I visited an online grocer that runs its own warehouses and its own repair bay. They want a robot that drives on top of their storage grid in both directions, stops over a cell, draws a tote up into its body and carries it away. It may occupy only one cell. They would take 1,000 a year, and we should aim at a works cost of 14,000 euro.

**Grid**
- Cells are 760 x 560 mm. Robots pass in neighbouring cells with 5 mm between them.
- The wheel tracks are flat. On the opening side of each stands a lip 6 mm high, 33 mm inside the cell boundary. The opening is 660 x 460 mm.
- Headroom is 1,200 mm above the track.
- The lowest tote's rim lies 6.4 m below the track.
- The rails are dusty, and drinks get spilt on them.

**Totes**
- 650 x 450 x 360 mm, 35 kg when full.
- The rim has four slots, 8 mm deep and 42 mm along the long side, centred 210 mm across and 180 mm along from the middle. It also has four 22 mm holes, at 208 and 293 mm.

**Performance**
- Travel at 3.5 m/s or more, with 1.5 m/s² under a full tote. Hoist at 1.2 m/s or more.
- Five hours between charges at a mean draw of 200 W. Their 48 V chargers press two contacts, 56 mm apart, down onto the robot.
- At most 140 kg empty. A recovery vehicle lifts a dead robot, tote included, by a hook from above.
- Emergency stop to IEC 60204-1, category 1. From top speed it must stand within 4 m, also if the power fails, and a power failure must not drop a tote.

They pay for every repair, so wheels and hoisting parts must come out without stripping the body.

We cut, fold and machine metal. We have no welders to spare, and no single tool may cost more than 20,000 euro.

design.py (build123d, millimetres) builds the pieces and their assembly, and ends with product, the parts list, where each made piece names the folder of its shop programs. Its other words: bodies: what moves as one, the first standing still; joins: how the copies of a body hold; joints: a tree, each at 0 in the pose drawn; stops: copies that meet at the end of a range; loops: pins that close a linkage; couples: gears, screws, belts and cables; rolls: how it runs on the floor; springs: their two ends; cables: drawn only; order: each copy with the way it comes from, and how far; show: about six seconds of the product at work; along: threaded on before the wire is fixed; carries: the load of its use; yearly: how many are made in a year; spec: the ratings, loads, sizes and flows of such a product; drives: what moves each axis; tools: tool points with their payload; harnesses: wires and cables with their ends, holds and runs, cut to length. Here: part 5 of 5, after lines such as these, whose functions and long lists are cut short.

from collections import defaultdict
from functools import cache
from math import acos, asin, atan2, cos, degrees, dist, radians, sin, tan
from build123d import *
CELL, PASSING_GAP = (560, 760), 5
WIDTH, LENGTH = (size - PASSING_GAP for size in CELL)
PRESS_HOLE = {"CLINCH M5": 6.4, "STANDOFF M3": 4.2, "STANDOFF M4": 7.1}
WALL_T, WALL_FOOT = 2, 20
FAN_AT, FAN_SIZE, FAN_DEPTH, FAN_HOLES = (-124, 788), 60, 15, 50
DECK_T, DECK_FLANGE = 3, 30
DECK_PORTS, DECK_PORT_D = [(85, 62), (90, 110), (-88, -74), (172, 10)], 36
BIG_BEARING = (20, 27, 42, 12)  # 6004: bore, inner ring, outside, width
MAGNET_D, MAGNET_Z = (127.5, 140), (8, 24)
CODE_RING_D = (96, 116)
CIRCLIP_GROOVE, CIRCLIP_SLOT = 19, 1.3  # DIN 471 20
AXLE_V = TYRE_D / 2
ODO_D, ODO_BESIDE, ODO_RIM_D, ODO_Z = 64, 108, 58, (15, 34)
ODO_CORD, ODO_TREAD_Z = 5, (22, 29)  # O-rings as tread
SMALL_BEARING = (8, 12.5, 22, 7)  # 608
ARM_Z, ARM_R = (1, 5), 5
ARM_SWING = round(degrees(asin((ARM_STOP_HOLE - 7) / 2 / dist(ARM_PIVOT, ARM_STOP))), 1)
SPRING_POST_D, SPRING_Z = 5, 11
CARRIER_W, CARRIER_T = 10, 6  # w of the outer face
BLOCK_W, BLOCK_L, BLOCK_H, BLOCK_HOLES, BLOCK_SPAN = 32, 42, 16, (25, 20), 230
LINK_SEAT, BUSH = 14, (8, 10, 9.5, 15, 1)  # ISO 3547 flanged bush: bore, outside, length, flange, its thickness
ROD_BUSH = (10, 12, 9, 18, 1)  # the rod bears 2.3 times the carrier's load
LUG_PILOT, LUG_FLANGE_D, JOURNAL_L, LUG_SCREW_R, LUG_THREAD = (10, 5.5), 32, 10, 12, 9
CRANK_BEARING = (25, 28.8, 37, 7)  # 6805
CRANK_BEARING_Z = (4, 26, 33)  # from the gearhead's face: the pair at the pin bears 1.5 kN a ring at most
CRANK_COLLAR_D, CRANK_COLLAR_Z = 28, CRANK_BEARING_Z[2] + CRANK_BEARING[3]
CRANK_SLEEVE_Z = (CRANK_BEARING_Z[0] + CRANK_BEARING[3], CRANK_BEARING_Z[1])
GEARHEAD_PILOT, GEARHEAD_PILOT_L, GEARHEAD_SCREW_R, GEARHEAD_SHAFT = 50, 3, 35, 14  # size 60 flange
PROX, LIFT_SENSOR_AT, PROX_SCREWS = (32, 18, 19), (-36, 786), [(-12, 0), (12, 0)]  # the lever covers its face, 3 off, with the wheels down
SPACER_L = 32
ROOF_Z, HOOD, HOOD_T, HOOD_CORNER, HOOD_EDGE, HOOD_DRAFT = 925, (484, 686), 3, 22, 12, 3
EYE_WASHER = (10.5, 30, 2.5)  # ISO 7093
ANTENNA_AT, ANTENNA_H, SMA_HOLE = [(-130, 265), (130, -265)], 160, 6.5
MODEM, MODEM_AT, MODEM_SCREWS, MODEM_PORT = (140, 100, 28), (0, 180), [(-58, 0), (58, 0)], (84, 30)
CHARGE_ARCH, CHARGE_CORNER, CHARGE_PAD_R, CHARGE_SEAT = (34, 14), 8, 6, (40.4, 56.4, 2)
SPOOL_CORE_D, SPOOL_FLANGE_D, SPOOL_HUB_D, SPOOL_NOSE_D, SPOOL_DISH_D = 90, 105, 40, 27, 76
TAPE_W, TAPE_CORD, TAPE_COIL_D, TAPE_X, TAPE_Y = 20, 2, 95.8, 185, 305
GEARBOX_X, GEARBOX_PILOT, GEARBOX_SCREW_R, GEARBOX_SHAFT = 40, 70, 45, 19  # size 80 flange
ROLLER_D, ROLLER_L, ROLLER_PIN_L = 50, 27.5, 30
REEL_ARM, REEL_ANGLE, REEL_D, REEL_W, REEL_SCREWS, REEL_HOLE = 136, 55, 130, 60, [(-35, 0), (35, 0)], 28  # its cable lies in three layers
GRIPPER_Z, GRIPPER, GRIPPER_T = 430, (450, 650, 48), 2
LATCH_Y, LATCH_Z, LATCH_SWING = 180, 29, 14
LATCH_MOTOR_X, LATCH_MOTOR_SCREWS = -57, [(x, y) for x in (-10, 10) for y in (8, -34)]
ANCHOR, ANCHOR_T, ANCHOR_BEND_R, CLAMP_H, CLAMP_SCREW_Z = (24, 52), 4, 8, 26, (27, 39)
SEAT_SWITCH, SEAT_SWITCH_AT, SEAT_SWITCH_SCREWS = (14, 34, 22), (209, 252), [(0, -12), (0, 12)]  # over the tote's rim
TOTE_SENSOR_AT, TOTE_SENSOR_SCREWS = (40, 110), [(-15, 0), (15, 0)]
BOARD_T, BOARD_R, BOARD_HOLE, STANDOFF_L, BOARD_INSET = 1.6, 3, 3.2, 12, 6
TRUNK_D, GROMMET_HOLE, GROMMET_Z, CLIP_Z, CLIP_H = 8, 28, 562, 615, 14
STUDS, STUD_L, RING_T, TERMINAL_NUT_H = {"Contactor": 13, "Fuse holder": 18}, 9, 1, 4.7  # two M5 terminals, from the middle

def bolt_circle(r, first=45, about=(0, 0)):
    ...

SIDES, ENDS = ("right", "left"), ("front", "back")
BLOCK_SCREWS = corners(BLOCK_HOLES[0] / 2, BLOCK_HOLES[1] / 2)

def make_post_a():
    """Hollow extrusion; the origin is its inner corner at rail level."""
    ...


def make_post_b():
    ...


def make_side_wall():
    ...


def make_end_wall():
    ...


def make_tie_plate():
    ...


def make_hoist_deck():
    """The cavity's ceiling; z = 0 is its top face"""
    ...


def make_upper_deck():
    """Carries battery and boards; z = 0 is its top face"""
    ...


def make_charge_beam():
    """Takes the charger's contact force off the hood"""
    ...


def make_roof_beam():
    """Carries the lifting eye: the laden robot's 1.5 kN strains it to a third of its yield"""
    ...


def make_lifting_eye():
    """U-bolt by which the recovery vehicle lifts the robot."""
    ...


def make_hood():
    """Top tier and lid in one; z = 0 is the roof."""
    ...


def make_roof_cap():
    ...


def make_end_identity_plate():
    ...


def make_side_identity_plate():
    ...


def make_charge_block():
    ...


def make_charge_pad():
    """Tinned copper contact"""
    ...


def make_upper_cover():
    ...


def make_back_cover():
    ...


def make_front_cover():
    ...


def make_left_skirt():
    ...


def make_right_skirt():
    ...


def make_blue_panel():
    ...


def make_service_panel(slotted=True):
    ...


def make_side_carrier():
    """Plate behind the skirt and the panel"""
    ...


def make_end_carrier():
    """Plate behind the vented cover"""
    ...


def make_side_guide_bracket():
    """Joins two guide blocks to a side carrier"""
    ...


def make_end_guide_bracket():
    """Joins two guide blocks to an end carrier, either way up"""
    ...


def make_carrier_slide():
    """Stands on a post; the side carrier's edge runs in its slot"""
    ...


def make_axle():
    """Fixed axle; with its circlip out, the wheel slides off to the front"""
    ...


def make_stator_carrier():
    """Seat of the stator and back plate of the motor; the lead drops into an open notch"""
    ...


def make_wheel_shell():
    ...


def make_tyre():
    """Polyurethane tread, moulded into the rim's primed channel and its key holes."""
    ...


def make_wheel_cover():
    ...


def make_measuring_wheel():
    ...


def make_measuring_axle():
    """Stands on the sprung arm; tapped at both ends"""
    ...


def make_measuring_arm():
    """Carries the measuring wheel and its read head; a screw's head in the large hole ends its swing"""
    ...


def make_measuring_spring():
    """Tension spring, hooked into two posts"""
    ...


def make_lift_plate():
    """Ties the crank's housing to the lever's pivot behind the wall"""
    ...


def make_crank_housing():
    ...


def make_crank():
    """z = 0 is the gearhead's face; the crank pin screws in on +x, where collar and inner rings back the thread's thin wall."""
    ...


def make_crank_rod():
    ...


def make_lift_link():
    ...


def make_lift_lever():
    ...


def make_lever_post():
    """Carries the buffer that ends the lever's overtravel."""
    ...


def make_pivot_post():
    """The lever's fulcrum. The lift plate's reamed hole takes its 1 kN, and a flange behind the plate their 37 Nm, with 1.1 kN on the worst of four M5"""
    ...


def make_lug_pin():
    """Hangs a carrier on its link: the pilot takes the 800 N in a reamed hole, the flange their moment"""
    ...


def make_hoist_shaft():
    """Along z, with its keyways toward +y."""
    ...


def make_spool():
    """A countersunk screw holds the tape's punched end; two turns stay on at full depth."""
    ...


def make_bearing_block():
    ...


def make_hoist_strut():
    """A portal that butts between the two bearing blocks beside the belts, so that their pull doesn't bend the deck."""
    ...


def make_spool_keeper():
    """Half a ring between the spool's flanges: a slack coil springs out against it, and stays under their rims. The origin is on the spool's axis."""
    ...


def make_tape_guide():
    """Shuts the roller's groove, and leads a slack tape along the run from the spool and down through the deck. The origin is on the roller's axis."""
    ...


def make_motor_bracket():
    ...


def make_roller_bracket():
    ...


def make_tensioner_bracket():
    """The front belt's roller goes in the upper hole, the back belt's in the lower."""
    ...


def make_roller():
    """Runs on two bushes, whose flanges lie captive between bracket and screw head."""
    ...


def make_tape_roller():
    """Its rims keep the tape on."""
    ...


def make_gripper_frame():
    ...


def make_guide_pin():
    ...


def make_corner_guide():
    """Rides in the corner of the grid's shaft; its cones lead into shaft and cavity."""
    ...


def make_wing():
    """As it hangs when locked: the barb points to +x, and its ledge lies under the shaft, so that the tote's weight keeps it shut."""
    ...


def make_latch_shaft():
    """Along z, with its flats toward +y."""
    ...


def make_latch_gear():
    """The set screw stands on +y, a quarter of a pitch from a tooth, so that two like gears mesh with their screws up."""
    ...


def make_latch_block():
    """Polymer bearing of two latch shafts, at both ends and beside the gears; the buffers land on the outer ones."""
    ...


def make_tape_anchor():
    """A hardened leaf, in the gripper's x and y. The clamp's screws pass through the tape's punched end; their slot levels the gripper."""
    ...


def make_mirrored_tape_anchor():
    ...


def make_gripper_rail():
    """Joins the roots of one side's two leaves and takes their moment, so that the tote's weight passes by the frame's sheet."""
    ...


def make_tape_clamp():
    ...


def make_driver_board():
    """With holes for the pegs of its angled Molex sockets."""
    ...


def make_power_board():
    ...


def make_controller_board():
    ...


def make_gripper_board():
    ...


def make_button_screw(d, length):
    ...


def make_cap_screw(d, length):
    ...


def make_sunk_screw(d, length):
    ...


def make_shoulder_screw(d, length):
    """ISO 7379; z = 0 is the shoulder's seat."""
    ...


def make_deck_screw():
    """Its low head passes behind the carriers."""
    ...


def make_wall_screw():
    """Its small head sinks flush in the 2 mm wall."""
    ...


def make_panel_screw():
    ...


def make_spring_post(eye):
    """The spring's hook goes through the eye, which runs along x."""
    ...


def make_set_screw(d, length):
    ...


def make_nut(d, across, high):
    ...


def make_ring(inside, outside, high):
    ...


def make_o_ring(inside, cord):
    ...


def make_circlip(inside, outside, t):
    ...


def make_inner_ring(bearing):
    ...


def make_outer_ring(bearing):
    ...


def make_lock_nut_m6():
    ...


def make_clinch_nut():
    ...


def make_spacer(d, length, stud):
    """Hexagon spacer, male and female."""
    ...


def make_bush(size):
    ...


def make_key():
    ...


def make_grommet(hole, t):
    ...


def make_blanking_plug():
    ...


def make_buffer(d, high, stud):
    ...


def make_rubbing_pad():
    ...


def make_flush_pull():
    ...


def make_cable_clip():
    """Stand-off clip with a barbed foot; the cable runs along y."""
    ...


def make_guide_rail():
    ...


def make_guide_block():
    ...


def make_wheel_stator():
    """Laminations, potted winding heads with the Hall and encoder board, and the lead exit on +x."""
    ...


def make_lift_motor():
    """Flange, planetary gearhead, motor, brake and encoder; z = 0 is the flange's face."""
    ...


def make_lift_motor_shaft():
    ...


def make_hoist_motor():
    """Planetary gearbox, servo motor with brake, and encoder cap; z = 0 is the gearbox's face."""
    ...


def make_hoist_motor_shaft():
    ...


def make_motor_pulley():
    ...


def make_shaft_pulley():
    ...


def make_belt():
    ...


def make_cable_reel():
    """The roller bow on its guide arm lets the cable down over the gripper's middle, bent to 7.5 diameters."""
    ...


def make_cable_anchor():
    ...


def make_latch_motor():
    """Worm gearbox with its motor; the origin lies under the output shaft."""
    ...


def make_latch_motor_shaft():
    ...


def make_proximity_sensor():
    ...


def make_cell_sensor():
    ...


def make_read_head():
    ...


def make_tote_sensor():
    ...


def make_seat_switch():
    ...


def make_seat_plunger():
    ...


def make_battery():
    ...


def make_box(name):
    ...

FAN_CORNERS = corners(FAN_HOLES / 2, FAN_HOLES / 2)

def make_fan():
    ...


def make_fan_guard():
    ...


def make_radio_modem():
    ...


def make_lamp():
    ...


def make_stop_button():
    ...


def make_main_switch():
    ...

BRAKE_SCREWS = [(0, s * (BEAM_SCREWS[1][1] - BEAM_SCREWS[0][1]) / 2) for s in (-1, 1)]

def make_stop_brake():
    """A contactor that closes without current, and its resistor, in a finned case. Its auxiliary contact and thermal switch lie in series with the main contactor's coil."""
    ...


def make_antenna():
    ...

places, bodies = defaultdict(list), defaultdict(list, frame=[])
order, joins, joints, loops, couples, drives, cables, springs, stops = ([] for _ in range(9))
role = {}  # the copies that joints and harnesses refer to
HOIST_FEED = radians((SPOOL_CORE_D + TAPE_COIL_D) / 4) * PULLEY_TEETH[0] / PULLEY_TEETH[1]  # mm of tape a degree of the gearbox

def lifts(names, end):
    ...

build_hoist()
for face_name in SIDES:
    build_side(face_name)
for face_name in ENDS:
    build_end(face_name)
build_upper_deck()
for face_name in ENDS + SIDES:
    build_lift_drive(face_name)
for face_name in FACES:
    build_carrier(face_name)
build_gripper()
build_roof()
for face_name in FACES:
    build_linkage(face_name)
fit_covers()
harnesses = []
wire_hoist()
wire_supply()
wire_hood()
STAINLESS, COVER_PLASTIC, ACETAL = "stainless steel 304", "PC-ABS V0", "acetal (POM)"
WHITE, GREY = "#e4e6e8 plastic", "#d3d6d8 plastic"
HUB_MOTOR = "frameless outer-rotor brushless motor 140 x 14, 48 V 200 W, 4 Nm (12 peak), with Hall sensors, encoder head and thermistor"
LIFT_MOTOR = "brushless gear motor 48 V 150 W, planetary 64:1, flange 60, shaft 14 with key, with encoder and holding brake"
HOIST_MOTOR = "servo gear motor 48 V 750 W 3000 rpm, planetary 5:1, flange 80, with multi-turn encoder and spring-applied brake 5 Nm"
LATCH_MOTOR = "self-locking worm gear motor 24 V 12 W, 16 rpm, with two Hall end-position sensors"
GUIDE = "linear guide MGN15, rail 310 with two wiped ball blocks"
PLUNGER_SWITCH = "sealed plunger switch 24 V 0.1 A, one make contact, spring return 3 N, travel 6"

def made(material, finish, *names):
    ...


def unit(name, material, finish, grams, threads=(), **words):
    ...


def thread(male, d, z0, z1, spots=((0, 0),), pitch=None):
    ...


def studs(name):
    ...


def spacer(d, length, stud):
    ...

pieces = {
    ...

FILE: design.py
    **made(ACETAL, "black plastic", "Charge block", "Carrier slide"),
    **made("copper", "copper", "Charge pad"),
    **made(COVER_PLASTIC, WHITE, "Front cover", "Back cover", "Upper cover", "Right skirt", "Left skirt", "Roof cap"),
    **made(COVER_PLASTIC, GREY, "Hood"),
    **made("ABS", "white plastic", "End identity plate", "Side identity plate"),
    **made("FR4", "green plastic", "Driver board", "Power board", "Controller board", "Gripper board"),
    "Wheel stator": unit(HUB_MOTOR, "steel", "copper", 850),
    "Wheel rotor": unit(HUB_MOTOR, "steel", "steel", 320),
    "Wheel code ring": unit("magnetic encoder ring 116 x 96 x 1.5", "ferrite", "black plastic", 18),
    "Measuring code ring": unit("magnetic encoder ring 54 x 44 x 2", "ferrite", "black plastic", 6),
    "Read head": unit("magnetic encoder read head 24 V 0.5 W", "zinc", "black plastic", 15),
    "Lift motor": unit(LIFT_MOTOR, "steel", "black paint", 1550),
    "Lift motor shaft": unit(LIFT_MOTOR, "steel", "steel", 60),
    "Hoist motor": unit(HOIST_MOTOR, "steel", "black paint", 5400, thread(False, 6, 0, -14, bolt_circle(GEARBOX_SCREW_R))),
    "Hoist motor shaft": unit(HOIST_MOTOR, "steel", "steel", 280),
    "Latch motor": unit(LATCH_MOTOR, "zinc", "zinc steel", 350, thread(False, 4, 0, 8, LATCH_MOTOR_SCREWS)),
    "Latch motor shaft": unit(LATCH_MOTOR, "steel", "steel", 17),
    "Guide rail": unit(GUIDE, "steel", "steel", 330),
    "Guide block": unit(GUIDE, "steel", "steel", 59, thread(False, 3, BLOCK_H, BLOCK_H - 4, BLOCK_SCREWS)),
    "Motor pulley": unit("double timing pulley HTD 24-5M-25, bore 19 with keyway", "steel", "steel", 370, [{"male": False, "d": 4, "pitch": 0.7, "from": [22, 0, 0], "to": [9.5, 0, 0]}]),
    "Shaft pulley": unit("timing pulley HTD 48-5M-25, bore 22 with keyway", "aluminium", "aluminium", 340, [{"male": False, "d": 6, "pitch": 1, "from": [20, 0, -21], "to": [11, 0, -21]}]),
    "Belt": unit("timing belt HTD 600-5M-25", "rubber CR", "black rubber", 55),
    "Tape": unit("lifting tape 20 x 0.1, stainless spring steel 1.4310 C1500, 8.5 m with rounded edges and punched ends", "stainless steel", "stainless steel", 134),
    "Cable reel": unit("spring cable reel with slip ring and roller bow, 8 m of reeling cable 6 x 0.34, 24 V 5 A", "PA6", "dark grey plastic", 1020, thread(False, 5, 0, 10, REEL_SCREWS)),
    "Cable anchor": unit("strain-relief end of the reel's cable", "PA6", "black plastic", 25, thread(False, 5, 0, 10)),
    "Proximity sensor": unit("inductive proximity sensor 24 V 0.3 W, range 10 on all metals, make and break outputs", "PBT", "black plastic", 30, thread(False, 3, 0, 8, PROX_SCREWS)),
    "Cell sensor": unit("laser rail sensor 24 V 1 W", "PBT", "black plastic", 70),
    "Tote sensor": unit("optical distance sensor 24 V 0.5 W", "PBT", "black plastic", 20, thread(False, 3, 0, 8, TOTE_SENSOR_SCREWS)),
    "Seat switch": unit(PLUNGER_SWITCH, "PBT", "black plastic", 14, thread(False, 3, 0, 8, SEAT_SWITCH_SCREWS)),
    "Seat plunger": unit(PLUNGER_SWITCH, "stainless steel", "stainless steel", 4),
    "Battery": unit("lithium-ion battery 48 V 25 Ah with protection, cell monitoring, thermistors, switched charge port, fused 4 A logic output, and a remote input that turns all outputs off", "aluminium", "dark grey paint", 12500),
    "Contactor": unit("contactor 80 V 100 A, coil 24 V 3 W, with a linked auxiliary make contact", "PA6", "black plastic", 220, studs("Contactor")),
    "Fuse holder": unit("MIDI fuse holder with fuse 58 V 30 A", "PA6", "black plastic", 45, studs("Fuse holder")),
    "Converter": unit("DC-DC converter 48 V to 24 V 150 W", "aluminium", "aluminium", 180),
    "Computer": unit("embedded computer 24 V 10 W with CAN and powered Ethernet", "aluminium", "dark grey paint", 420),
    "Hoist drive": unit("servo drive 48 V 20 A (60 peak) with CAN, safe torque off, brake output and chopper", "aluminium", "dark grey paint", 480),
    "Braking resistor": unit("braking resistor 4.7 ohm 200 W", "aluminium", "aluminium", 260),
    "Hold-up module": unit("capacitor buffer module 24 V, 47 mF, with charge limiter", "PA6", "dark grey plastic", 160),
    "Stop brake": unit("dynamic brake unit 48 V: normally closed contactor, coil 24 V 2.4 W, with a linked auxiliary make contact, and resistor 0.68 ohm for 2 kJ with thermal switch", "aluminium", "aluminium", 520, thread(False, 5, 0, 10, BRAKE_SCREWS)),
    "Fan": unit("fan 60 x 15, 24 V 1.5 W", "PBT", "black plastic", 40, thread(False, 4, 0, -FAN_DEPTH, FAN_CORNERS)),
    "Fan guard": unit("finger guard 60 x 60", "ABS", "black plastic", 4),
    "Radio modem": unit("radio modem 5 GHz, 24 V 4 W over Ethernet", "PC", "#2f8a3c plastic", 260, thread(False, 5, 0, 10, MODEM_SCREWS)),
    "Lamp": unit("LED dome lamp, green and amber, 24 V 2 W", "PC", "#4be05a plastic", 70, thread(True, 22, 0, -22, pitch=1.5)),
    "Stop button": unit("emergency stop button 40, two break contacts, 24 V 3 A", "PA6", "#b01e32 plastic", 50, thread(True, 22, 0, -40, pitch=1.5)),
    "Main switch": unit("key switch 22, one make contact, key free when off", "zinc", "black plastic", 40, thread(True, 22, 0, -30, pitch=1.5)),
    "Panel nut": unit("panel nut M22 x 1.5", "PA6", "black plastic", 3, thread(False, 22, 0, 6, pitch=1.5)),
    "Antenna": unit("whip antenna 5 GHz with SMA bulkhead", "ABS", "black plastic", 22, thread(True, 6.35, 0, -12, pitch=0.706)),
    "Antenna nut": unit("SMA nut 1/4-36", "brass", "brass", 0.6, thread(False, 6.35, 0, 2, pitch=0.706)),
    "Flush pull": unit("snap-in flush pull 64 x 22", "ABS", "#b0304c plastic", 6),
    "Blanking plug": unit("blind grommet 25", "rubber EPDM", "black rubber", 2),
    "Wall grommet": unit("grommet 28 x 2", "rubber EPDM", "black rubber", 2),
    "Deck grommet": unit("grommet 36 x 3", "rubber EPDM", "black rubber", 3),
    "Cable clip": unit("push-in stand-off cable clip 8", "PA6", "black plastic", 2),
    "Gripper buffer": unit("rubber buffer 25 x 30, M6 stud", "rubber NR", "black rubber", 25, thread(True, 6, 0, -12)),
    "Lever buffer": unit("rubber buffer 24 x 10, M6 stud", "rubber NR", "#b9bbbd rubber", 10, thread(True, 6, 0, -9)),
    "Rubbing pad": {"bought": "FOOT 20x6"},
    "Bush 8": unit("flanged plain bush 8 x 10 x 9.5, ISO 3547, PTFE lined", "bronze", "bronze", 3),
    "Bush 10": unit("flanged plain bush 10 x 12 x 9, ISO 3547, PTFE lined", "bronze", "bronze", 4),
    "Shoulder screw 10x10": unit("shoulder screw ISO 7379 10 x 10, M8", "steel", "blackened steel", 21, thread(True, 8, 0, -13)),
    "Shoulder screw 8x10": unit("shoulder screw ISO 7379 8 x 10, M6", "steel", "blackened steel", 11, thread(True, 6, 0, -11)),
    "Shoulder screw 10x30": unit("shoulder screw ISO 7379 10 x 30, M8", "steel", "blackened steel", 33, thread(True, 8, 0, -13)),
    "Pivot sleeve": unit("ground spacer sleeve 4.3 x 8 x 10", "steel", "steel", 2.8),
    "Crank sleeve": unit("ground spacer sleeve 25.1 x 28 x 15", "steel", "steel", 14),
    "Wave washer": unit("wave washer for a ball bearing of 37, 32 x 36.8, 100 N at a height of 1", "spring steel", "blackened steel", 0.8),
    "Block spacer": unit("spacer sleeve 5.3 x 14 x 4", "aluminium", "aluminium", 1.4),
    "Journal washer": unit("washer 4.3 x 15 x 1", "steel", "blackened steel", 1.3),
    "Eye washer": unit("washer ISO 7093 10", "steel", "zinc steel", 12),
    "Short spring post": unit("spring post M4 with eye, 6 high", "steel", "blackened steel", 2.4, thread(True, 4, 0, -4)),
    "Long spring post": unit("spring post M4 with eye, 11 high", "steel", "blackened steel", 3.4, thread(True, 4, 0, -4)),
    "Wall screw": unit("small-head countersunk socket screw M5 x 10, head 8", "steel", "zinc steel", 1.6, thread(True, 5, -1.5, -10)),
    "Panel screw": unit("flat-head socket screw M4 x 8, head 14 x 3", "steel", "blackened steel", 4, thread(True, 4, 0, -8)),
    "Charge sleeve": unit("insulating spacer sleeve 5.3 x 15 x 14", "PA6", "black plastic", 2.5),
    "Spool washer": unit("washer 6.4 x 30 x 2", "steel", "zinc steel", 10),
    "Measuring washer": unit("washer 4.3 x 11 x 1", "stainless steel", "stainless steel", 0.6),
    "Wing washer": unit("washer 3.2 x 12 x 1", "stainless steel", "stainless steel", 1),
    "Key": unit("parallel key DIN 6885 A 6 x 6 x 22", "steel", "steel", 6),
    "Axle circlip": unit("circlip DIN 471 20 x 1.2", "spring steel", "blackened steel", 1.3),
    "Spacer M4x11": spacer(4, 11, 5),
    "Spacer M4x30": spacer(4, 30, 6),
    "Spacer M4x32": spacer(4, SPACER_L, 6),
    "Cap spacer": spacer(5, 22, 10),
    "Cover seal": {"bought": "ORING 44x2"},
    "Measuring tread": unit("endless round polyurethane tread 52 x 5, stretched onto its groove", "rubber PU", "black rubber", 4),
    **{f"{ring} ring {size}": {"bought": f"BEARING {size}"} for ring in ("Inner", "Outer") for size in (6004, 6805, 608)},
    "Deck screw": unit("ultra-low head socket screw M5 x 8, head 9 x 1.5", "steel", "zinc steel", 1.7, thread(True, 5, 0, -8)),
    "Clinch nut M5": {"bought": "CLINCH M5"},
    "Board standoff": {"bought": "STANDOFF M3x12"},

    "Cover standoff": {"bought": "STANDOFF M4x10"},
    "Lock nut M6": {"bought": "ISO7040 M6"},
    "Thin nut M6": {"bought": "ISO4035 M6"},
    "Thin nut M8": {"bought": "ISO4035 M8"},
    "Nut M10": {"bought": "ISO4032 M10"},
    "Terminal nut": {"bought": "ISO4032 M5", "finish": "brass"},
    "Charge screw": {"bought": "ISO10642 M5x55", "finish": "brass"},
    "Wheel cover screw": {"bought": "ISO10642 M4x10", "finish": "blackened steel"},
    "Tie plate screw": {"bought": "ISO4762 M4x10", "finish": "blackened steel"},
    "Bonding screw": {"bought": "ISO7380 M5x10", "finish": "blackened steel"},
    **{
        name: {"bought": f"{standard} {name.split()[-1]}", "finish": "zinc steel"}
        for kind, standard in (("Button screw", "ISO7380"), ("Cap screw", "ISO4762"), ("Sunk screw", "ISO10642"), ("Set screw", "ISO4026"))
        for name in places
        if name.startswith(kind)
    },
}

if __name__ == "__main__":
    assembly = Compound(
        children=[
            *[at * make_post_a() for at in places["Post A"]],  # Post A
            *[at * make_post_b() for at in places["Post B"]],  # Post B
            *[at * make_side_guide_bracket() for at in places["Side guide bracket"]],  # Side guide bracket
            *[at * make_end_guide_bracket() for at in places["End guide bracket"]],  # End guide bracket
            *[at * make_side_wall() for at in places["Side wall"]],  # Side wall
            *[at * make_end_wall() for at in places["End wall"]],  # End wall
            *[at * make_tie_plate() for at in places["Tie plate"]],  # Tie plate
            *[at * make_service_panel() for at in places["Service panel"]],  # Service panel
            *[at * make_blue_panel() for at in places["Blue panel"]],  # Blue panel
            *[at * make_hoist_deck() for at in places["Hoist deck"]],  # Hoist deck
            *[at * make_upper_deck() for at in places["Upper deck"]],  # Upper deck
            *[at * make_roof_beam() for at in places["Roof beam"]],  # Roof beam
            *[at * make_charge_beam() for at in places["Charge beam"]],  # Charge beam
            *[at * make_gripper_frame() for at in places["Gripper frame"]],  # Gripper frame
            *[at * make_side_carrier() for at in places["Side carrier"]],  # Side carrier
            *[at * make_end_carrier() for at in places["End carrier"]],  # End carrier
            *[at * make_lift_plate() for at in places["Lift plate"]],  # Lift plate
            *[at * make_crank_housing() for at in places["Crank housing"]],  # Crank housing
            *[at * make_spool() for at in places["Spool"]],  # Spool
            *[at * make_bearing_block() for at in places["Bearing block"]],  # Bearing block
            *[at * make_hoist_strut() for at in places["Hoist strut"]],  # Hoist strut
            *[at * make_gripper_rail() for at in places["Gripper rail"]],  # Gripper rail
            *[at * make_stator_carrier() for at in places["Stator carrier"]],  # Stator carrier
            *[at * make_wheel_shell() for at in places["Wheel shell"]],  # Wheel shell
            *[at * make_wheel_cover() for at in places["Wheel cover"]],  # Wheel cover
            *[at * make_measuring_wheel() for at in places["Measuring wheel"]],  # Measuring wheel
            *[at * make_tyre() for at in places["Tyre"]],  # Tyre
            *[at * make_axle() for at in places["Axle"]],  # Axle
            *[at * make_crank() for at in places["Crank"]],  # Crank
            *[at * make_hoist_shaft() for at in places["Hoist shaft"]],  # Hoist shaft
            *[at * make_lever_post() for at in places["Lever post"]],  # Lever post
            *[at * make_pivot_post() for at in places["Pivot post"]],  # Pivot post
            *[at * make_lug_pin() for at in places["Lug pin"]],  # Lug pin
            *[at * make_latch_gear() for at in places["Latch gear"]],  # Latch gear
            *[at * make_crank_rod() for at in places["Crank rod"]],  # Crank rod
            *[at * make_lift_link() for at in places["Lift link"]],  # Lift link
            *[at * make_lift_lever() for at in places["Lift lever"]],  # Lift lever
            *[at * make_measuring_arm() for at in places["Measuring arm"]],  # Measuring arm
            *[at * make_measuring_spring() for at in places["Measuring spring"]],  # Measuring spring
            *[at * make_lifting_eye() for at in places["Lifting eye"]],  # Lifting eye
            *[at * make_motor_bracket() for at in places["Motor bracket"]],  # Motor bracket
            *[at * make_roller_bracket() for at in places["Roller bracket"]],  # Roller bracket
            *[at * make_tensioner_bracket() for at in places["Tensioner bracket"]],  # Tensioner bracket
            *[at * make_tape_anchor() for at in places["Tape anchor"]],  # Tape anchor
            *[at * make_mirrored_tape_anchor() for at in places["Mirrored tape anchor"]],  # Mirrored tape anchor
            *[at * make_tape_clamp() for at in places["Tape clamp"]],  # Tape clamp
            *[at * make_wing() for at in places["Wing"]],  # Wing
            *[at * make_latch_shaft() for at in places["Latch shaft"]],  # Latch shaft
            *[at * make_measuring_axle() for at in places["Measuring axle"]],  # Measuring axle
            *[at * make_roller() for at in places["Roller"]],  # Roller
            *[at * make_tape_roller() for at in places["Tape roller"]],  # Tape roller
            *[at * make_spool_keeper() for at in places["Spool keeper"]],  # Spool keeper
            *[at * make_tape_guide() for at in places["Tape guide"]],  # Tape guide
            *[at * make_guide_pin() for at in places["Guide pin"]],  # Guide pin
            *[at * make_corner_guide() for at in places["Corner guide"]],  # Corner guide
            *[at * make_latch_block() for at in places["Latch block"]],  # Latch block
            *[at * make_charge_block() for at in places["Charge block"]],  # Charge block
            *[at * make_carrier_slide() for at in places["Carrier slide"]],  # Carrier slide
            *[at * make_charge_pad() for at in places["Charge pad"]],  # Charge pad
            *[at * make_front_cover() for at in places["Front cover"]],  # Front cover
            *[at * make_back_cover() for at in places["Back cover"]],  # Back cover
            *[at * make_upper_cover() for at in places["Upper cover"]],  # Upper cover
            *[at * make_right_skirt() for at in places["Right skirt"]],  # Right skirt
            *[at * make_left_skirt() for at in places["Left skirt"]],  # Left skirt
            *[at * make_roof_cap() for at in places["Roof cap"]],  # Roof cap
            *[at * make_hood() for at in places["Hood"]],  # Hood
            *[at * make_end_identity_plate() for at in places["End identity plate"]],  # End identity plate
            *[at * make_side_identity_plate() for at in places["Side identity plate"]],  # Side identity plate
            *[at * make_driver_board() for at in places["Driver board"]],  # Driver board
            *[at * make_power_board() for at in places["Power board"]],  # Power board
            *[at * make_controller_board() for at in places["Controller board"]],  # Controller board
            *[at * make_gripper_board() for at in places["Gripper board"]],  # Gripper board
            *[at * make_wheel_stator() for at in places["Wheel stator"]],  # Wheel stator
            *[at * make_ring(*MAGNET_D, MAGNET_Z[1] - MAGNET_Z[0]) for at in places["Wheel rotor"]],  # Wheel rotor
            *[at * make_ring(*CODE_RING_D, 1.5) for at in places["Wheel code ring"]],  # Wheel code ring
            *[at * make_ring(44, 54, 2) for at in places["Measuring code ring"]],  # Measuring code ring
            *[at * make_read_head() for at in places["Read head"]],  # Read head
            *[at * make_lift_motor() for at in places["Lift motor"]],  # Lift motor
            *[at * make_lift_motor_shaft() for at in places["Lift motor shaft"]],  # Lift motor shaft
            *[at * make_hoist_motor() for at in places["Hoist motor"]],  # Hoist motor
            *[at * make_hoist_motor_shaft() for at in places["Hoist motor shaft"]],  # Hoist motor shaft
            *[at * make_latch_motor() for at in places["Latch motor"]],  # Latch motor
            *[at * make_latch_motor_shaft() for at in places["Latch motor shaft"]],  # Latch motor shaft
            *[at * make_guide_rail() for at in places["Guide rail"]],  # Guide rail
            *[at * make_guide_block() for at in places["Guide block"]],  # Guide block
            *[at * make_motor_pulley() for at in places["Motor pulley"]],  # Motor pulley
            *[at * make_shaft_pulley() for at in places["Shaft pulley"]],  # Shaft pulley
            *[at * make_belt() for at in places["Belt"]],  # Belt
            *[at * make_ring(SPOOL_CORE_D, TAPE_COIL_D, TAPE_W) for at in places["Tape"]],  # Tape
            *[at * make_cable_reel() for at in places["Cable reel"]],  # Cable reel
            *[at * make_cable_anchor() for at in places["Cable anchor"]],  # Cable anchor
            *[at * make_proximity_sensor() for at in places["Proximity sensor"]],  # Proximity sensor
            *[at * make_cell_sensor() for at in places["Cell sensor"]],  # Cell sensor
            *[at * make_tote_sensor() for at in places["Tote sensor"]],  # Tote sensor
            *[at * make_seat_switch() for at in places["Seat switch"]],  # Seat switch
            *[at * make_seat_plunger() for at in places["Seat plunger"]],  # Seat plunger
            *[at * make_battery() for at in places["Battery"]],  # Battery
            *[at * make_box("Contactor") for at in places["Contactor"]],  # Contactor
            *[at * make_box("Fuse holder") for at in places["Fuse holder"]],  # Fuse holder
            *[at * make_box("Converter") for at in places["Converter"]],  # Converter
            *[at * make_box("Computer") for at in places["Computer"]],  # Computer
            *[at * make_box("Hoist drive") for at in places["Hoist drive"]],  # Hoist drive
            *[at * make_box("Braking resistor") for at in places["Braking resistor"]],  # Braking resistor
            *[at * make_box("Hold-up module") for at in places["Hold-up module"]],  # Hold-up module
            *[at * make_fan() for at in places["Fan"]],  # Fan
            *[at * make_fan_guard() for at in places["Fan guard"]],  # Fan guard
            *[at * make_radio_modem() for at in places["Radio modem"]],  # Radio modem
            *[at * make_lamp() for at in places["Lamp"]],  # Lamp
            *[at * make_stop_button() for at in places["Stop button"]],  # Stop button
            *[at * make_main_switch() for at in places["Main switch"]],  # Main switch
            *[at * make_stop_brake() for at in places["Stop brake"]],  # Stop brake
            *[at * make_nut(22, 27, 6) for at in places["Panel nut"]],  # Panel nut
            *[at * make_antenna() for at in places["Antenna"]],  # Antenna
            *[at * make_nut(6.35, 9, 2) for at in places["Antenna nut"]],  # Antenna nut
            *[at * make_flush_pull() for at in places["Flush pull"]],  # Flush pull
            *[at * make_blanking_plug() for at in places["Blanking plug"]],  # Blanking plug
            *[at * make_grommet(GROMMET_HOLE, WALL_T) for at in places["Wall grommet"]],  # Wall grommet
            *[at * make_grommet(DECK_PORT_D, DECK_T) for at in places["Deck grommet"]],  # Deck grommet
            *[at * make_cable_clip() for at in places["Cable clip"]],  # Cable clip
            *[at * make_buffer(25, 30, 12) for at in places["Gripper buffer"]],  # Gripper buffer
            *[at * make_buffer(24, 10, 9) for at in places["Lever buffer"]],  # Lever buffer
            *[at * make_rubbing_pad() for at in places["Rubbing pad"]],  # Rubbing pad
            *[at * make_bush(BUSH) for at in places["Bush 8"]],  # Bush 8
            *[at * make_bush(ROD_BUSH) for at in places["Bush 10"]],  # Bush 10
            *[at * make_shoulder_screw(10, 10) for at in places["Shoulder screw 10x10"]],  # Shoulder screw 10x10
            *[at * make_shoulder_screw(8, 10) for at in places["Shoulder screw 8x10"]],  # Shoulder screw 8x10
            *[at * make_shoulder_screw(10, ROLLER_PIN_L) for at in places["Shoulder screw 10x30"]],  # Shoulder screw 10x30
            *[at * make_ring(4.3, BUSH[0] - 0.04, JOURNAL_L) for at in places["Pivot sleeve"]],  # Pivot sleeve
            *[at * make_ring(CRANK_BEARING[0] + 0.1, CRANK_COLLAR_D, CRANK_SLEEVE_Z[1] - CRANK_SLEEVE_Z[0]) for at in places["Crank sleeve"]],  # Crank sleeve
            *[at * make_ring(32, 36.8, CRANK_BEARING_Z[0] - GEARHEAD_PILOT_L) for at in places["Wave washer"]],  # Wave washer
            *[at * make_ring(5.3, 14, ANCHOR_T) for at in places["Block spacer"]],  # Block spacer
            *[at * make_ring(4.3, 15, 1) for at in places["Journal washer"]],  # Journal washer
            *[at * make_ring(*EYE_WASHER) for at in places["Eye washer"]],  # Eye washer
            *[at * make_spring_post(SPRING_Z - ARM_Z[1]) for at in places["Short spring post"]],  # Short spring post
            *[at * make_spring_post(SPRING_Z) for at in places["Long spring post"]],  # Long spring post
            *[at * make_wall_screw() for at in places["Wall screw"]],  # Wall screw
            *[at * make_panel_screw() for at in places["Panel screw"]],  # Panel screw
            *[at * make_ring(5.3, 15, CHARGE_ARCH[1]) for at in places["Charge sleeve"]],  # Charge sleeve
            *[at * make_ring(6.4, 30, 2) for at in places["Spool washer"]],  # Spool washer
            *[at * make_ring(4.3, 11, 1) for at in places["Measuring washer"]],  # Measuring washer
            *[at * make_ring(3.2, 12, 1) for at in places["Wing washer"]],  # Wing washer
            *[at * make_key() for at in places["Key"]],  # Key
            *[at * make_circlip(CIRCLIP_GROOVE, 24.2, 1.2) for at in places["Axle circlip"]],  # Axle circlip
            *[at * make_spacer(4, 11, 5) for at in places["Spacer M4x11"]],  # Spacer M4x11
            *[at * make_spacer(4, 30, 6) for at in places["Spacer M4x30"]],  # Spacer M4x30
            *[at * make_spacer(4, SPACER_L, 6) for at in places["Spacer M4x32"]],  # Spacer M4x32
            *[at * make_spacer(5, 22, 10) for at in places["Cap spacer"]],  # Cap spacer
            *[at * make_o_ring(44, 2) for at in places["Cover seal"]],  # Cover seal
            *[at * make_o_ring(ODO_D - 2 * ODO_CORD, ODO_CORD) for at in places["Measuring tread"]],  # Measuring tread
            *[at * make_inner_ring(BIG_BEARING) for at in places["Inner ring 6004"]],  # Inner ring 6004
            *[at * make_inner_ring(CRANK_BEARING) for at in places["Inner ring 6805"]],  # Inner ring 6805
            *[at * make_inner_ring(SMALL_BEARING) for at in places["Inner ring 608"]],  # Inner ring 608
            *[at * make_outer_ring(BIG_BEARING) for at in places["Outer ring 6004"]],  # Outer ring 6004
            *[at * make_outer_ring(CRANK_BEARING) for at in places["Outer ring 6805"]],  # Outer ring 6805
            *[at * make_outer_ring(SMALL_BEARING) for at in places["Outer ring 608"]],  # Outer ring 608
            *[at * make_deck_screw() for at in places["Deck screw"]],  # Deck screw
            *[at * make_clinch_nut() for at in places["Clinch nut M5"]],  # Clinch nut M5
            *[at * make_ring(3, PRESS_HOLE["STANDOFF M3"], STANDOFF_L) for at in places["Board standoff"]],  # Board standoff
            *[at * make_ring(4, PRESS_HOLE["STANDOFF M4"], CARRIER_W) for at in places["Cover standoff"]],  # Cover standoff
            *[at * make_lock_nut_m6() for at in places["Lock nut M6"]],  # Lock nut M6
            *[at * make_nut(6, 10, 3.2) for at in places["Thin nut M6"]],  # Thin nut M6
            *[at * make_nut(8, 13, 4) for at in places["Thin nut M8"]],  # Thin nut M8
            *[at * make_nut(10, 16, 8.4) for at in places["Nut M10"]],  # Nut M10
            *[at * make_nut(5, 8, TERMINAL_NUT_H) for at in places["Terminal nut"]],  # Terminal nut
            *[at * make_sunk_screw(5, 55) for at in places["Charge screw"]],  # Charge screw
            *[at * make_sunk_screw(4, 10) for at in places["Wheel cover screw"]],  # Wheel cover screw
            *[at * make_cap_screw(4, 10) for at in places["Tie plate screw"]],  # Tie plate screw
            *[at * make_button_screw(5, 10) for at in places["Bonding screw"]],  # Bonding screw
            *[at * make_button_screw(5, 10) for at in places["Button screw M5x10"]],  # Button screw M5x10
            *[at * make_button_screw(3, 8) for at in places["Button screw M3x8"]],  # Button screw M3x8
            *[at * make_button_screw(6, 10) for at in places["Button screw M6x10"]],  # Button screw M6x10
            *[at * make_button_screw(5, 12) for at in places["Button screw M5x12"]],  # Button screw M5x12
            *[at * make_button_screw(6, 12) for at in places["Button screw M6x12"]],  # Button screw M6x12
            *[at * make_button_screw(6, 16) for at in places["Button screw M6x16"]],  # Button screw M6x16
            *[at * make_button_screw(4, 10) for at in places["Button screw M4x10"]],  # Button screw M4x10
            *[at * make_button_screw(4, 12) for at in places["Button screw M4x12"]],  # Button screw M4x12
            *[at * make_button_screw(5, 8) for at in places["Button screw M5x8"]],  # Button screw M5x8
            *[at * make_button_screw(5, 16) for at in places["Button screw M5x16"]],  # Button screw M5x16
            *[at * make_button_screw(4, 16) for at in places["Button screw M4x16"]],  # Button screw M4x16
            *[at * make_button_screw(6, 20) for at in places["Button screw M6x20"]],  # Button screw M6x20
            *[at * make_button_screw(4, 8) for at in places["Button screw M4x8"]],  # Button screw M4x8
            *[at * make_cap_screw(6, 16) for at in places["Cap screw M6x16"]],  # Cap screw M6x16
            *[at * make_cap_screw(3, 10) for at in places["Cap screw M3x10"]],  # Cap screw M3x10
            *[at * make_cap_screw(3, 8) for at in places["Cap screw M3x8"]],  # Cap screw M3x8
            *[at * make_cap_screw(3, 25) for at in places["Cap screw M3x25"]],  # Cap screw M3x25
            *[at * make_cap_screw(4, 6) for at in places["Cap screw M4x6"]],  # Cap screw M4x6
            *[at * make_cap_screw(5, 12) for at in places["Cap screw M5x12"]],  # Cap screw M5x12
            *[at * make_cap_screw(5, 30) for at in places["Cap screw M5x30"]],  # Cap screw M5x30
            *[at * make_cap_screw(5, 35) for at in places["Cap screw M5x35"]],  # Cap screw M5x35
            *[at * make_sunk_screw(4, 8) for at in places["Sunk screw M4x8"]],  # Sunk screw M4x8
            *[at * make_sunk_screw(4, 10) for at in places["Sunk screw M4x10"]],  # Sunk screw M4x10
            *[at * make_sunk_screw(6, 20) for at in places["Sunk screw M6x20"]],  # Sunk screw M6x20
            *[at * make_set_screw(4, 5) for at in places["Set screw M4x5"]],  # Set screw M4x5
            *[at * make_set_screw(6, 8) for at in places["Set screw M6x8"]],  # Set screw M6x8
        ]
    )


TOTE_DEPTH = round(400 / HOIST_FEED)
product = {
    "name": "Single-cell grid robot for grocery totes",
    "yearly": 1000,
    "pieces": pieces,
    "bodies": bodies,
    "joins": joins,
    "joints": joints,
    "loops": loops,
    "couples": couples,
    "springs": springs,
    "stops": stops,
    "drives": drives,
    "tools": [{"on": "Gripper frame-1", "at": [0, 0, GRIPPER_Z], "payload_kg": 35}],
    "rolls": {"along": [1, 0, 0], "wheels": [[f"{name} wheel {k}", role[f"{name} wheel {k}", "tyre"]] for name in ENDS for k in (1, 2)] + [role["front", "treads"]]},
    # Rails
    #   +48V, 20 A (50 A peak): battery, 30 A fuse (6 mm2), contactor, power board; 20 A fuses to the six drivers (2 x 1.5 mm2) and the hoist drive (AWG12).
    #   VBAT, 48 V 4 A: the battery's logic output, by the power board to the converter and, in the trunks, to each driver's 24, 12, 5 and 3.3 V.
    #   +24V, 5 A at the latches' stall (6.3 A fuse): converter, power board; to lamp and back fan, and by the controller link to computer, modem, gripper logic (1 A fuse) and front fan.
    #   +24V_LATCH, 2.8 A at the bridges' limit: from +24V by the controller's relay K3 and a 4 A blade fuse, over a ring of its own (5 A) to the latch bridges.
    #   +24V_HOIST, 0.8 A: from +24V by a 2 A fuse and a diode to the hoist drive's logic and brake; the hold-up module keeps it up for 0.25 s.
    # Loads
    #   Wheel motors with Hall sensors, encoder and thermistor: J2 and J3 of their carrier's driver; read heads J4, cell sensors J5.
    #   Lift motors with encoder and brake: J2 and J3 of the two drivers on the upper deck; wheels-down sensors J4 and J5.
    #   Hoist motor, its brake and encoder, and the braking resistor: hoist drive. Home sensor: controller J5.
    #   Latch motors with their end sensors: gripper board J2 and J3; tote sensor J4, seat switches J5 to J8; fed from controller J2 by slip ring and reel.
    #   Fans: the front one blows in (controller J6), the back one out (power board J14). Lamp: power board J15.
    #   Main switch: the battery's remote input; it turns both of its outputs off.
    # Stop button (controller J4) and watchdog: a stop of category 1, IEC 60204-1
    #   GO drops at once, and with it the latches' supply. The wheels brake at 2.8 m/s2, 4 m/s to rest in 2.9 m and 1.4 s, or just so much softer as to
    #   stand on a cell; then both wheel sets go down and lock the robot in the rails. The hoist ramps down at 4 m/s2, tapes taut, and its brake closes at rest.
    #   COIL drops 2 to 3 s later, by a timer that needs no controller: it opens contactor and precharge relay, and turns the hoist drive's torque safely off.
    #   Stop brake: power board J16 and J17, interlocked both ways with the contactor (J13). It alone stops the wheels if the supply is lost, in about 6 m;
    #   the hoist drive then lets a rising load coast to rest on the hold-up module before it closes the brake.
    "cables": cables,
    "harnesses": harnesses,
    "order": order,
    "show": [
        {"move": {"roll": CELL[0]}, "seconds": 1.2},
        {"move": lifts(SIDES, 0) | {"right measuring arm": -ARM_SWING}, "seconds": 0.5},
        {"move": {"hoist": TOTE_DEPTH, "front latch": LATCH_SWING, "back latch": LATCH_SWING}, "seconds": 1},
        {"move": {"front latch": 0, "back latch": 0}, "seconds": 0.4},
        {"move": {"hoist": 0}, "seconds": 1},
        {"move": lifts(ENDS, 1) | {"front measuring arm": ARM_SWING}, "seconds": 0.5},
        {"move": {f"{name} wheel {k}": round(degrees(CELL[1] / AXLE_V)) for name in SIDES for k in (1, 2)} | {"right measuring wheel": -round(degrees(2 * CELL[1] / ODO_D))}, "seconds": 1.4},
    ],
    "carries": [{"on": [f"Wing-{k + 1}" for k in range(8)], "newtons": 350}],
    "spec": {"size": [WIDTH, LENGTH, ROOF_Z + ANTENNA_H], "grams": 120000, "volts": 48, "watts": 200, "run_hours": 5},
}
